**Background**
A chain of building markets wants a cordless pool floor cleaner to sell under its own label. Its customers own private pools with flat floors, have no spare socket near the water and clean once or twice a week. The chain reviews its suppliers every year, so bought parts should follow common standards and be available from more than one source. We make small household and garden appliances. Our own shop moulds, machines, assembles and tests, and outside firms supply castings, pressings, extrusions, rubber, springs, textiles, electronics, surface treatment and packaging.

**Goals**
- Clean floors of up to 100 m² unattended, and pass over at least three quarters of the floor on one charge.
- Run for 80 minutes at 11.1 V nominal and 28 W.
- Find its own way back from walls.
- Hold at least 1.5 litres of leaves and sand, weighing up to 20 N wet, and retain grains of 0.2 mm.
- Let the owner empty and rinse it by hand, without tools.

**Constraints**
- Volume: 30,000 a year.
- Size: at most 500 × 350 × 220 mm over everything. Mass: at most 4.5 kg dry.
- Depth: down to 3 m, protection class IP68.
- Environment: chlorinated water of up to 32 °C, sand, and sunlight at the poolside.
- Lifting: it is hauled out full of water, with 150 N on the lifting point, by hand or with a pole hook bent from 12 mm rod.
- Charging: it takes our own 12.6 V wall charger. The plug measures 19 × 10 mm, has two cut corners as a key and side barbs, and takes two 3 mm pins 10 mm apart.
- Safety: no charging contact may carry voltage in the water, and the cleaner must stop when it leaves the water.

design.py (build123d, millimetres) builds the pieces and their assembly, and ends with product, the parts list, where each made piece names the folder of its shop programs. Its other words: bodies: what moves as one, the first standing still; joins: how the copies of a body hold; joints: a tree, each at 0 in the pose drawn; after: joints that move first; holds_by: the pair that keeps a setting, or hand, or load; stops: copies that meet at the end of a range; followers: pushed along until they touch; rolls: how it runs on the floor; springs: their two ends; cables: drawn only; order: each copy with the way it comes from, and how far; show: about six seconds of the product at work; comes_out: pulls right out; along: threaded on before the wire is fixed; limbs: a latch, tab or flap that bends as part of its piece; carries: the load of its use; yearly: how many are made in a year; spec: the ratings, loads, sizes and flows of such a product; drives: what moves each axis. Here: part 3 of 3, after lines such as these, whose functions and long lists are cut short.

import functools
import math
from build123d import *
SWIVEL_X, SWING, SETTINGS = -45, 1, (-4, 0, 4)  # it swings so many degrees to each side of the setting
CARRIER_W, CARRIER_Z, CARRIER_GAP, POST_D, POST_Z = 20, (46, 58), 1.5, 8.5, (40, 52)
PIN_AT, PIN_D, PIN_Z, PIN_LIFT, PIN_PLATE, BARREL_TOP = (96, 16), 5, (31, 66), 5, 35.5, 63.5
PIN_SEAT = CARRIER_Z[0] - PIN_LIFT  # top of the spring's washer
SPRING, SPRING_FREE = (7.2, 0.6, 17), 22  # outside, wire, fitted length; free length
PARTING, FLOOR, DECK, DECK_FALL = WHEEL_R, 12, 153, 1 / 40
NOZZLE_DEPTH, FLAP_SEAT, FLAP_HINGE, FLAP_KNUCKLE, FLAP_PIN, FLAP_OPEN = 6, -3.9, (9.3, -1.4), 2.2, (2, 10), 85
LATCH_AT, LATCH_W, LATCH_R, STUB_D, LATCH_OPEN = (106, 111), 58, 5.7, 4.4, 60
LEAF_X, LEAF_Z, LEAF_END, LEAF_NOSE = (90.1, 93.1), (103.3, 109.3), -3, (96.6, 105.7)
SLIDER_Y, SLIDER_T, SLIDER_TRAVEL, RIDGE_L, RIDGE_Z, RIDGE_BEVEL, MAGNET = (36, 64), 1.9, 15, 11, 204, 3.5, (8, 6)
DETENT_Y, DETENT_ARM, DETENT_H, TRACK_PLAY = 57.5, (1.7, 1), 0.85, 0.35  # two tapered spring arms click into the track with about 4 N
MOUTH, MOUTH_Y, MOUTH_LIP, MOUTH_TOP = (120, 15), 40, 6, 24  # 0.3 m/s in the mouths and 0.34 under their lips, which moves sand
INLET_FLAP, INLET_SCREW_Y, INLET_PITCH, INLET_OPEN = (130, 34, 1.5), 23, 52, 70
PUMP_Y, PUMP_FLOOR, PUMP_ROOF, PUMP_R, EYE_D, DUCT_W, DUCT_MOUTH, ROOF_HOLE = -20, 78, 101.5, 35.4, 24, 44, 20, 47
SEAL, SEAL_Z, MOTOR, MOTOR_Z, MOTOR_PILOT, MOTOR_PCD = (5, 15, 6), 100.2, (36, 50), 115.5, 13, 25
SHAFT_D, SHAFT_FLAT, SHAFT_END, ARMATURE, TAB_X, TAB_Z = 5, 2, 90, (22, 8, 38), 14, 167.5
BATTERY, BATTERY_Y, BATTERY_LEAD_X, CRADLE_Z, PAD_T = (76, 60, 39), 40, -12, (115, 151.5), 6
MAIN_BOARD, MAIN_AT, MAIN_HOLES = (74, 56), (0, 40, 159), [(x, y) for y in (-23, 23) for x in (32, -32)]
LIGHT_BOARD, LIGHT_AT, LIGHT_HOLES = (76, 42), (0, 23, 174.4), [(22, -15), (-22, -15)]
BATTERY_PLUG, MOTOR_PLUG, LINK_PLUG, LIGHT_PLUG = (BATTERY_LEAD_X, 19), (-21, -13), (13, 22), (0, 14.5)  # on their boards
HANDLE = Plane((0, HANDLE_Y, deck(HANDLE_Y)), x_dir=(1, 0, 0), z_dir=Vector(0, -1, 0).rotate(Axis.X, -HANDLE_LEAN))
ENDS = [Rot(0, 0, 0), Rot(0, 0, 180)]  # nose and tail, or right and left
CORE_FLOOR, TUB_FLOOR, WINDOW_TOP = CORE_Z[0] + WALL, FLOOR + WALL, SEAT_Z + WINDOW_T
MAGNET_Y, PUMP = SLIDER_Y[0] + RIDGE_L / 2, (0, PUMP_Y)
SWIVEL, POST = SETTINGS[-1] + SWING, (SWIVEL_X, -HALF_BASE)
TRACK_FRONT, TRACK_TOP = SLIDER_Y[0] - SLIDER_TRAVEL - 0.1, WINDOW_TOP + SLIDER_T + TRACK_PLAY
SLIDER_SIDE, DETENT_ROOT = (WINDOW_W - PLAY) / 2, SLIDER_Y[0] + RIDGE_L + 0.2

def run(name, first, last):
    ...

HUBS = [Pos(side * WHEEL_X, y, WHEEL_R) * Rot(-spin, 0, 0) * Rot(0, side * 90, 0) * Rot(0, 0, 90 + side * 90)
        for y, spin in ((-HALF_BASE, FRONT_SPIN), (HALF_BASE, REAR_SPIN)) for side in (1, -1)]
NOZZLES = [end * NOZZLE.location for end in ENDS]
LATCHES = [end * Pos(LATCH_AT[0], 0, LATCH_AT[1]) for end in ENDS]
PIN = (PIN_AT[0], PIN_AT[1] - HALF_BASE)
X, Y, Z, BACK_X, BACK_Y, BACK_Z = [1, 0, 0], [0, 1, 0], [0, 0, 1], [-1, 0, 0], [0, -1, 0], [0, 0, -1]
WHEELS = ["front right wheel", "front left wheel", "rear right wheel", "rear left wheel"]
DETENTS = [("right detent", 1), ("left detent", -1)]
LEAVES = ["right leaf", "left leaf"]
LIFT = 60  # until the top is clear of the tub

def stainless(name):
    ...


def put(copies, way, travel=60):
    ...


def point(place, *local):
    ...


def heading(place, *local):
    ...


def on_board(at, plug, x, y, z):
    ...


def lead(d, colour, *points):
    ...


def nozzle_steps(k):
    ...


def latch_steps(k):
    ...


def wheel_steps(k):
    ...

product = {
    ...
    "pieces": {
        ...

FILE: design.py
        "Flap pin": stainless("ISO2338 2x10"), "Pin washer": stainless("ISO7089 M5"), "Pin clip": stainless("DIN6799 4"),
        **{name: {**stainless("wide washer ISO 7093 4.3 x 12 x 1, A4"), "finish": "stainless steel", "grams": 0.8}
           for name in ("Wheel washer", "Swivel washer")},
        "Wheel screw": stainless("ISO7045 M4x8"),
        "Screw": stainless("TAPPING 2.9x9.5"), "Long screw": stainless("TAPPING 2.9x13"),
        "Large screw": stainless("TAPPING 3.5x13"), "Frame screw": stainless("TAPPING 2.2x6.5"),
        "Motor screw": stainless("ISO7045 M3x5"), "Impeller screw": stainless("ISO7045 M3x8")},
    "bodies": {
        "chassis": ["Tub-1"],
        "top": ["Shell-1", "Centre cover-1", "Top frame-1", "Window-1", "Handle-1", *run("Nozzle frame", 1, 2), *run("Latch mount", 1, 2),
                "Pump base-1", "Pump cover-1", "Core housing-1", "Core gasket-1", "Core lid-1", *run("Contact pin", 1, 4),
                *run("Contact ring", 1, 4), *run("Contact nut", 1, 4), "Bung-1", "Seal carrier-1", "Carrier ring-1", *run("Shaft seal", 1, 2),
                "Motor-1", "Motor plate-1", *run("Heat pad", 1, 2), "Battery-1", "Battery pad-1", "Battery cradle-1", "Main board-1", "Light board-1",
                "Desiccant-1", *run("Screw", 1, 30), *run("Screw", 39, 42), *run("Long screw", 1, 8), *run("Large screw", 1, 8),
                *run("Frame screw", 1, 4), *run("Motor screw", 1, 2)],
        "front axle": ["Axle carrier-1", "Axle-1", *run("Wheel washer", 1, 2), *run("Wheel screw", 1, 2), "Pin spring-1"],
        "setting pin": ["Setting pin-1", "Pin washer-1", "Pin clip-1"],
        **{name: [f"Wheel-{k}", f"Hub cap-{k}"] for k, name in enumerate(WHEELS, 1)},
        "impeller": ["Impeller-1", "Motor rotor-1", "Impeller screw-1"],
        "diverter": ["Diverter-1"],
        # The flap pins are captive, and free to turn in flap and frame alike
        "nose flap": ["Nozzle flap-1", *run("Flap pin", 1, 2)], "tail flap": ["Nozzle flap-2", *run("Flap pin", 3, 4)],
        "right latch": ["Latch-1"], "left latch": ["Latch-2"],
        "slider": ["Slider-1", "Magnet-1"]},
    "joins": [
        *[[f"Nozzle frame-{k}", "Shell-1", "snap"] for k in (1, 2)], *[[f"Hub cap-{k}", f"Wheel-{k}", "snap"] for k in (1, 2, 3, 4)],
        *[[copy, "Tub-1", "snap"] for copy in ("Drain flap-1", "Drain flap-2", "Scraper-1")],  # pull-through studs
        *[[f"Drain mesh-{k}", "Tub-1", "glue"] for k in (1, 2)],
        *[[f"Ballast lid-{k}", "Tub-1", "weld"] for k in (1, 2)],
        *[[f"Motor screw-{k}", "Motor-1", "glue"] for k in (1, 2)], ["Impeller screw-1", "Motor rotor-1", "glue"],  # locking patches
        *[[f"Wheel screw-{k}", f"Axle-{(k + 1) // 2}", "glue"] for k in (1, 2, 3, 4)],  # locking patches
        *[[f"Shaft seal-{k}", "Seal carrier-1", "press"] for k in (1, 2)], ["Bung-1", "Core lid-1", "press"],
        ["Filter frame-1", "Filter mesh-1", "overmould"], ["Filter seal-1", "Filter frame-1", "snap"], ["Filter frame-1", "Tub-1", "rests"],
        ["Magnet-1", "Slider-1", "glue"],  # potted in epoxy, which keeps the water off it
        ["Desiccant-1", "Core lid-1", "glue"], ["Battery pad-1", "Battery-1", "glue"],  # these and the heat pads are self-adhesive
        *[[f"Heat pad-{k}", "Seal carrier-1", "glue"] for k in (1, 2)]],
    "joints": [
        {"name": "top", "type": "slide", "on": "chassis", "moves": "top", "at": [0, 0, PARTING], "axis": Z, "range": [0, LIFT], "comes_out": True,
         "holds_by": "hand", "after": {"right latch": LATCH_OPEN, "left latch": LATCH_OPEN}},  # in use the two latches hold it down
        {"name": "swivel", "type": "hinge", "on": "chassis", "moves": "front axle", "at": [*POST, sum(POST_Z) / 2], "axis": Z,
         "range": [-SWIVEL, SWIVEL], "after": {"setting pin": PIN_LIFT}, "holds_by": "load"},  # drag holds it at an end of the pin's slot
        {"name": "setting pin", "type": "slide", "on": "front axle", "moves": "setting pin", "at": [*PIN, BARREL_TOP], "axis": Z,
         "range": [0, PIN_LIFT]},
        *[{"name": name, "type": "hinge", "on": "front axle" if "front" in name else "chassis", "moves": name, "at": point(hub, 0, 0, 0), "axis": X}
          for name, hub in zip(WHEELS, HUBS)],
        {"name": "impeller", "type": "hinge", "on": "top", "moves": "impeller", "at": [*PUMP, MOTOR_Z], "axis": Z},
        {"name": "diverter", "type": "hinge", "on": "top", "moves": "diverter", "at": [*PUMP, PUMP_FLOOR + 1], "axis": Z, "range": [0, 180],
         "holds_by": "load"},
        *[{"name": name, "type": "hinge", "on": "top", "moves": name, "at": point(place, 0, *FLAP_HINGE), "axis": heading(place, -1, 0, 0),
           "range": [0, FLAP_OPEN], "holds_by": "load"}
          for name, place in zip(("nose flap", "tail flap"), NOZZLES)],
        *[{"name": name, "type": "hinge", "on": "top", "moves": name, "at": point(place, 0, 0, 0), "axis": heading(place, 0, -1, 0),
           "range": [0, LATCH_OPEN], "holds_by": [f"Latch-{k}", "Tub-1"]}  # that holds it shut; the leaf of its mount holds it open
          for k, (name, place) in enumerate(zip(("right latch", "left latch"), LATCHES), 1)],
        {"name": "slider", "type": "slide", "on": "top", "moves": "slider", "at": [0, MAGNET_Y, WINDOW_TOP + 1], "axis": BACK_Y,
         "range": [0, SLIDER_TRAVEL], "holds_by": ["Slider-1", "Top frame-1"]}],
    "limbs": [
        *[{"name": name, "of": f"Inlet flap-{k}", "box": [[-70, INLET_SCREW_Y + 7, -1], [70, 70, 3]],
           "at": point(end, 0, INLET_SCREW_Y + 7, MOUTH_TOP + INLET_FLAP[2] / 2), "axis": heading(end, 1, 0, 0), "range": [0, INLET_OPEN]}
          for k, (name, end) in enumerate(zip(("rear inlet", "front inlet"), ENDS), 1)],
        *[{"name": name, "of": "Slider-1", "box": [[x - 1.6 + 0.4 * side, DETENT_ROOT + 0.5, WINDOW_TOP],
                                                   [x + 1.6 + 0.4 * side, DETENT_Y + 2, TRACK_TOP]],
           "at": [x, DETENT_ROOT + 0.5, WINDOW_TOP + 1], "axis": [0, 0, side], "range": [-2, 5]}
          for name, side in DETENTS for x in [side * (SLIDER_SIDE - DETENT_ARM[0] / 2)]],
        *[{"name": name, "of": f"Latch mount-{k}", "at": point(end, sum(LEAF_X) / 2, LATCH_W / 2 - 1, LEAF_NOSE[1]), "axis": BACK_Z, "range": [0, 4],
           "box": [[LEAF_X[0] - 1, LEAF_END - 1, LEAF_Z[0] - 0.3], [LEAF_NOSE[0] + 1, LATCH_W / 2 - 1, LEAF_Z[1] + 0.3]]}
          for k, (name, end) in enumerate(zip(LEAVES, ENDS), 1)]],
    "followers": [*[{"joint": name, "between": [name, "Top frame-1"], "toward": -1} for name, _ in DETENTS],
                  *[{"joint": name, "between": [name, f"Latch-{k}"], "toward": -1} for k, name in enumerate(LEAVES, 1)]],
    "stops": [
        {"joint": "top", "at": 0, "between": ["Shell-1", "Tub-1"]},
        *[{"joint": "swivel", "at": angle, "between": ["Axle carrier-1", "Tub-1"]} for angle in (-SWIVEL, SWIVEL)],
        {"joint": "setting pin", "at": 0, "between": ["Setting pin-1", "Axle carrier-1"]},
        {"joint": "setting pin", "at": PIN_LIFT, "between": ["Pin washer-1", "Axle carrier-1"]},
        *[{"joint": "diverter", "at": angle, "between": ["Diverter-1", "Pump cover-1"]} for angle in (0, 180)],
        *[{"joint": name, "at": angle, "between": [f"Nozzle flap-{k}", f"Nozzle frame-{k}"]} for k, name in enumerate(("nose flap", "tail flap"), 1)
          for angle in (0, FLAP_OPEN)],
        *[{"joint": name, "at": angle, "between": [f"Latch-{k}", other]} for k, name in enumerate(("right latch", "left latch"), 1)
          for angle, other in ((0, "Tub-1"), (LATCH_OPEN, f"Latch mount-{k}"))],
        *[{"joint": "slider", "at": at, "between": ["Slider-1", "Top frame-1"]} for at in (0, SLIDER_TRAVEL)]],
    "springs": [{"copy": "Pin spring-1", "from": ["setting pin", [*PIN, PIN_SEAT]], "to": ["front axle", [*PIN, PIN_SEAT + SPRING[2]]]}],
    "rolls": {"along": BACK_Y, "wheels": [[name, f"Wheel-{k}"] for k, name in enumerate(WHEELS, 1)]},
    "drives": [{"joint": "impeller", "by": ["Motor-1", "Motor rotor-1"], "rated": 0.055, "peak": 0.09, "speed": 19200}],
    # Rails: 11.1 V from the pack through a 5 A fuse, 2.4 A running and held to 4 A by the controller; 5 V, 40 mA, from regulator U2 of the
    # main board. Switched off, that feeds the Hall switch alone, and the pack gives 15 microamperes; the slider or a charger turns on Q10,
    # which feeds the controller, the lamps and the sensors.
    # Charging: 12.6 V, 1.8 A from the socket through Q7 and Q8, which the controller turns on only from 0 to 45 C; off, they keep the pins dead.
    # Battery: plus, minus and thermistor to J1.
    # Motor: bridge Q1 to Q4, two leads from J2; no brake, no encoder; shunt R1 tells a blocked impeller.
    # Wall: accelerometer U3, on 3.3 V from regulator U4, feels the knock, and the controller reverses; after a minute it does so anyway.
    # Lamps, Hall switch, water electrodes and charge pins: light board, ten leads from J3, in a loop that lets the lid be laid aside.
    # The electrodes get short pulses through a capacitor, and no direct current. Slider off, or dry electrodes, stops the bridge.
    "cables": [
        *[lead(1.6, colour, ((BATTERY_LEAD_X + x, BATTERY_Y + BATTERY[1] / 2, 124), Y), ((BATTERY_LEAD_X + x, 77, 131), Z),
               ((BATTERY_LEAD_X + x, 77, 170), Z), ((BATTERY_LEAD_X + x, 68, 179), BACK_Y), (on_board(MAIN_AT, BATTERY_PLUG, x, 0, 10), BACK_Z))
          for x, colour in ((-4, "red"), (0, "black"), (4, "yellow"))],
        lead(1.6, "red", ((-TAB_X, PUMP_Y, TAB_Z), BACK_X), ((-23, -8, 166), Y),
             (on_board(MAIN_AT, MOTOR_PLUG, -2, -8, 4), Y)),
        lead(1.6, "black", ((TAB_X, PUMP_Y, TAB_Z), Y), ((2, -9, TAB_Z), BACK_X), ((-12, -9, TAB_Z), BACK_X),
             ((-19, 2, 166), Y), (on_board(MAIN_AT, MOTOR_PLUG, 2, -8, 4), Y)),
        *[lead(1, "grey", (on_board(MAIN_AT, LINK_PLUG, x, 0, 5), Z), ((x + 13, 68, 172), Y), ((x + 13, 74.5, 165), BACK_Z),
               ((x + 13, 74.5, 128), BACK_Z), ((x + 13, 78, 124.5), Y), ((x + 13, 81.5, 128), Z), ((x + 13, 81, 172), Z),
               ((x + 13, 74, 178.5), BACK_Y), (on_board(LIGHT_AT, LIGHT_PLUG, x, 5, 2.5), BACK_Y)) for x in range(-9, 10, 2)]],
    "order": [
        {"put": ["Shell-1"]},
        {"group": "cover", "steps": [
            {"put": ["Centre cover-1"]}, put("Window-1", Z, 20),
            {"group": "slider", "steps": [{"put": ["Slider-1"]}, put("Magnet-1", BACK_Z, 10)]},
            put("@slider", Z, 20), put("Top frame-1", Z, 20), put(run("Frame screw", 1, 4), BACK_Z, 40)]},
        put("@cover", Z), put(run("Long screw", 1, 4), BACK_Z, 110), put("Handle-1", Z),
        put(run("Large screw", 1, 4), heading(HANDLE.location, 0, -1, 0), 110), *latch_steps(1), *latch_steps(2),
        {"group": "pump", "steps": [
            {"group": "core", "steps": [
                {"put": ["Core housing-1"]},
                {"group": "seals", "steps": [{"put": ["Seal carrier-1"]}, put("Shaft seal-1", BACK_Z, 20), put("Shaft seal-2", BACK_Z, 20),
                                             put("Carrier ring-1", BACK_Z, 20), put(run("Heat pad", 1, 2), Z, 20)]},
                put("@seals", Z),
                {"group": "motor", "steps": [{"put": ["Motor-1", "Motor rotor-1"]}, put("Motor plate-1", BACK_Z, 30),
                                             put(run("Motor screw", 1, 2), BACK_Z, 30)]},
                put("@motor", Z), put(run("Screw", 39, 42), Z, 70), put("Battery-1", Z), put("Battery pad-1", Z), put("Battery cradle-1", Z),
                put(run("Screw", 13, 16), Z), put("Main board-1", Z), put(run("Screw", 17, 20), Z), put("Core gasket-1", Z),
                {"group": "lid", "steps": [{"put": ["Core lid-1"]}, put(run("Contact ring", 1, 4), Z, 20), put(run("Contact pin", 1, 4), Z, 30),
                                           put("Light board-1", BACK_Z, 40), put(run("Screw", 21, 22), BACK_Z, 40),
                                           put(run("Contact nut", 1, 4), BACK_Z, 40), put("Desiccant-1", BACK_Z, 40)]},
                put("@lid", Z), put(run("Screw", 1, 12), Z), put("Bung-1", Z, 20),
                put("Impeller-1", BACK_Z, 30), put("Impeller screw-1", BACK_Z, 30)]},
            {"put": ["@core"]},
            {"group": "ducts", "steps": [{"put": ["Pump base-1"]}, put("Diverter-1", Z), put("Pump cover-1", Z),
                                         put(run("Screw", 23, 30), BACK_Z, 30)]},
            put("@ducts", BACK_Z)]},
        put("@pump", BACK_Z, 145), put(run("Large screw", 5, 8), BACK_Z, 90), *nozzle_steps(1), *nozzle_steps(2),

        {"group": "chassis", "steps": [
            {"put": ["Tub-1"]}, put(run("Ballast", 1, 2), Z), put(run("Ballast lid", 1, 2), Z), put(run("Inlet flap", 1, 2), Z),
            put(run("Flap clamp", 1, 2), Z), put(run("Screw", 31, 36), Z),
            put(run("Drain mesh", 1, 2), Z), put(run("Drain flap", 1, 2), BACK_Z, 15), put("Scraper-1", BACK_Z, 15), put("Bumper-1", BACK_Y, 30),
            put(run("Screw", 37, 38), BACK_Y, 30),
            {"group": "carrier", "steps": [{"put": ["Axle carrier-1"]}, put("Setting pin-1", Z, 40), put("Pin spring-1", BACK_Z, 30),
                                           put("Pin washer-1", BACK_Z, 20), put("Pin clip-1", BACK_X, 12)]},
            put("@carrier", Z), put("Swivel washer-1", Z, 30), put("Large screw-9", Z, 40), put(run("Axle", 1, 2), X, 300),
            *[step for k in (1, 2, 3, 4) for step in wheel_steps(k)],
            {"group": "filter", "steps": [{"put": ["Filter mesh-1"]}, put("Filter frame-1", Z, 20),  # moulded over the mesh
                                          put("Filter seal-1", Z, 20)]},
            put("@filter", Z)]},
        put("@chassis", BACK_Z, 130)],  # both latches stand open for this, and are shut after it
    "show": [
        {"move": {"setting pin": PIN_LIFT}, "seconds": 0.2}, {"move": {"swivel": SETTINGS[-1]}, "seconds": 0.3},
        {"move": {"swivel": 0}, "seconds": 0.3}, {"move": {"setting pin": 0}, "seconds": 0.2},
        {"move": {"slider": SLIDER_TRAVEL}, "seconds": 0.4}, {"light": True, "seconds": 0.2},
        {"move": {"impeller": 540, "diverter": 180, "tail flap": 70, "front inlet": 50, "rear inlet": 50, "swivel": SWING}, "seconds": 0.6},
        {"move": {"impeller": 2700, "roll": 300}, "seconds": 1.5, "steady": True},
        {"move": {"impeller": 2160, "diverter": 0, "tail flap": 0, "nose flap": 70, "swivel": -SWING}, "seconds": 0.6},
        {"move": {"impeller": 0, "roll": 0}, "seconds": 1.5, "steady": True},
        {"move": {"slider": 0, "nose flap": 0, "front inlet": 0, "rear inlet": 0}, "seconds": 0.4}],
    "carries": [{"on": ["Tub-1"], "newtons": 20}],
    "spec": {"grams": 3900,
             "volts": 11.1, "watts": 28, "ip": 68, "run_hours": 2,
             "loads": [{"on": "Handle-1", "newtons": 150, "way": [0, 0.85, 0.5]},  # hauled out full of water
                       {"joint": "right latch", "newtons": 30}, {"joint": "nose flap", "newtons": 15},
                       {"in": "Core housing-1", "bar": 0.3}],  # so in the leak test; 3 m of water press as hard from outside
             "flows": [{"of": "water", "bar": 0.07, "in": [*PUMP, PUMP_FLOOR - 6], "out": point(place, 0, -4, 0),
                        "open": {flap: 70, "diverter": angle}, "bore": 8}
                       for place, flap, angle in zip(NOZZLES, ("nose flap", "tail flap"), (0, 180))]},
}
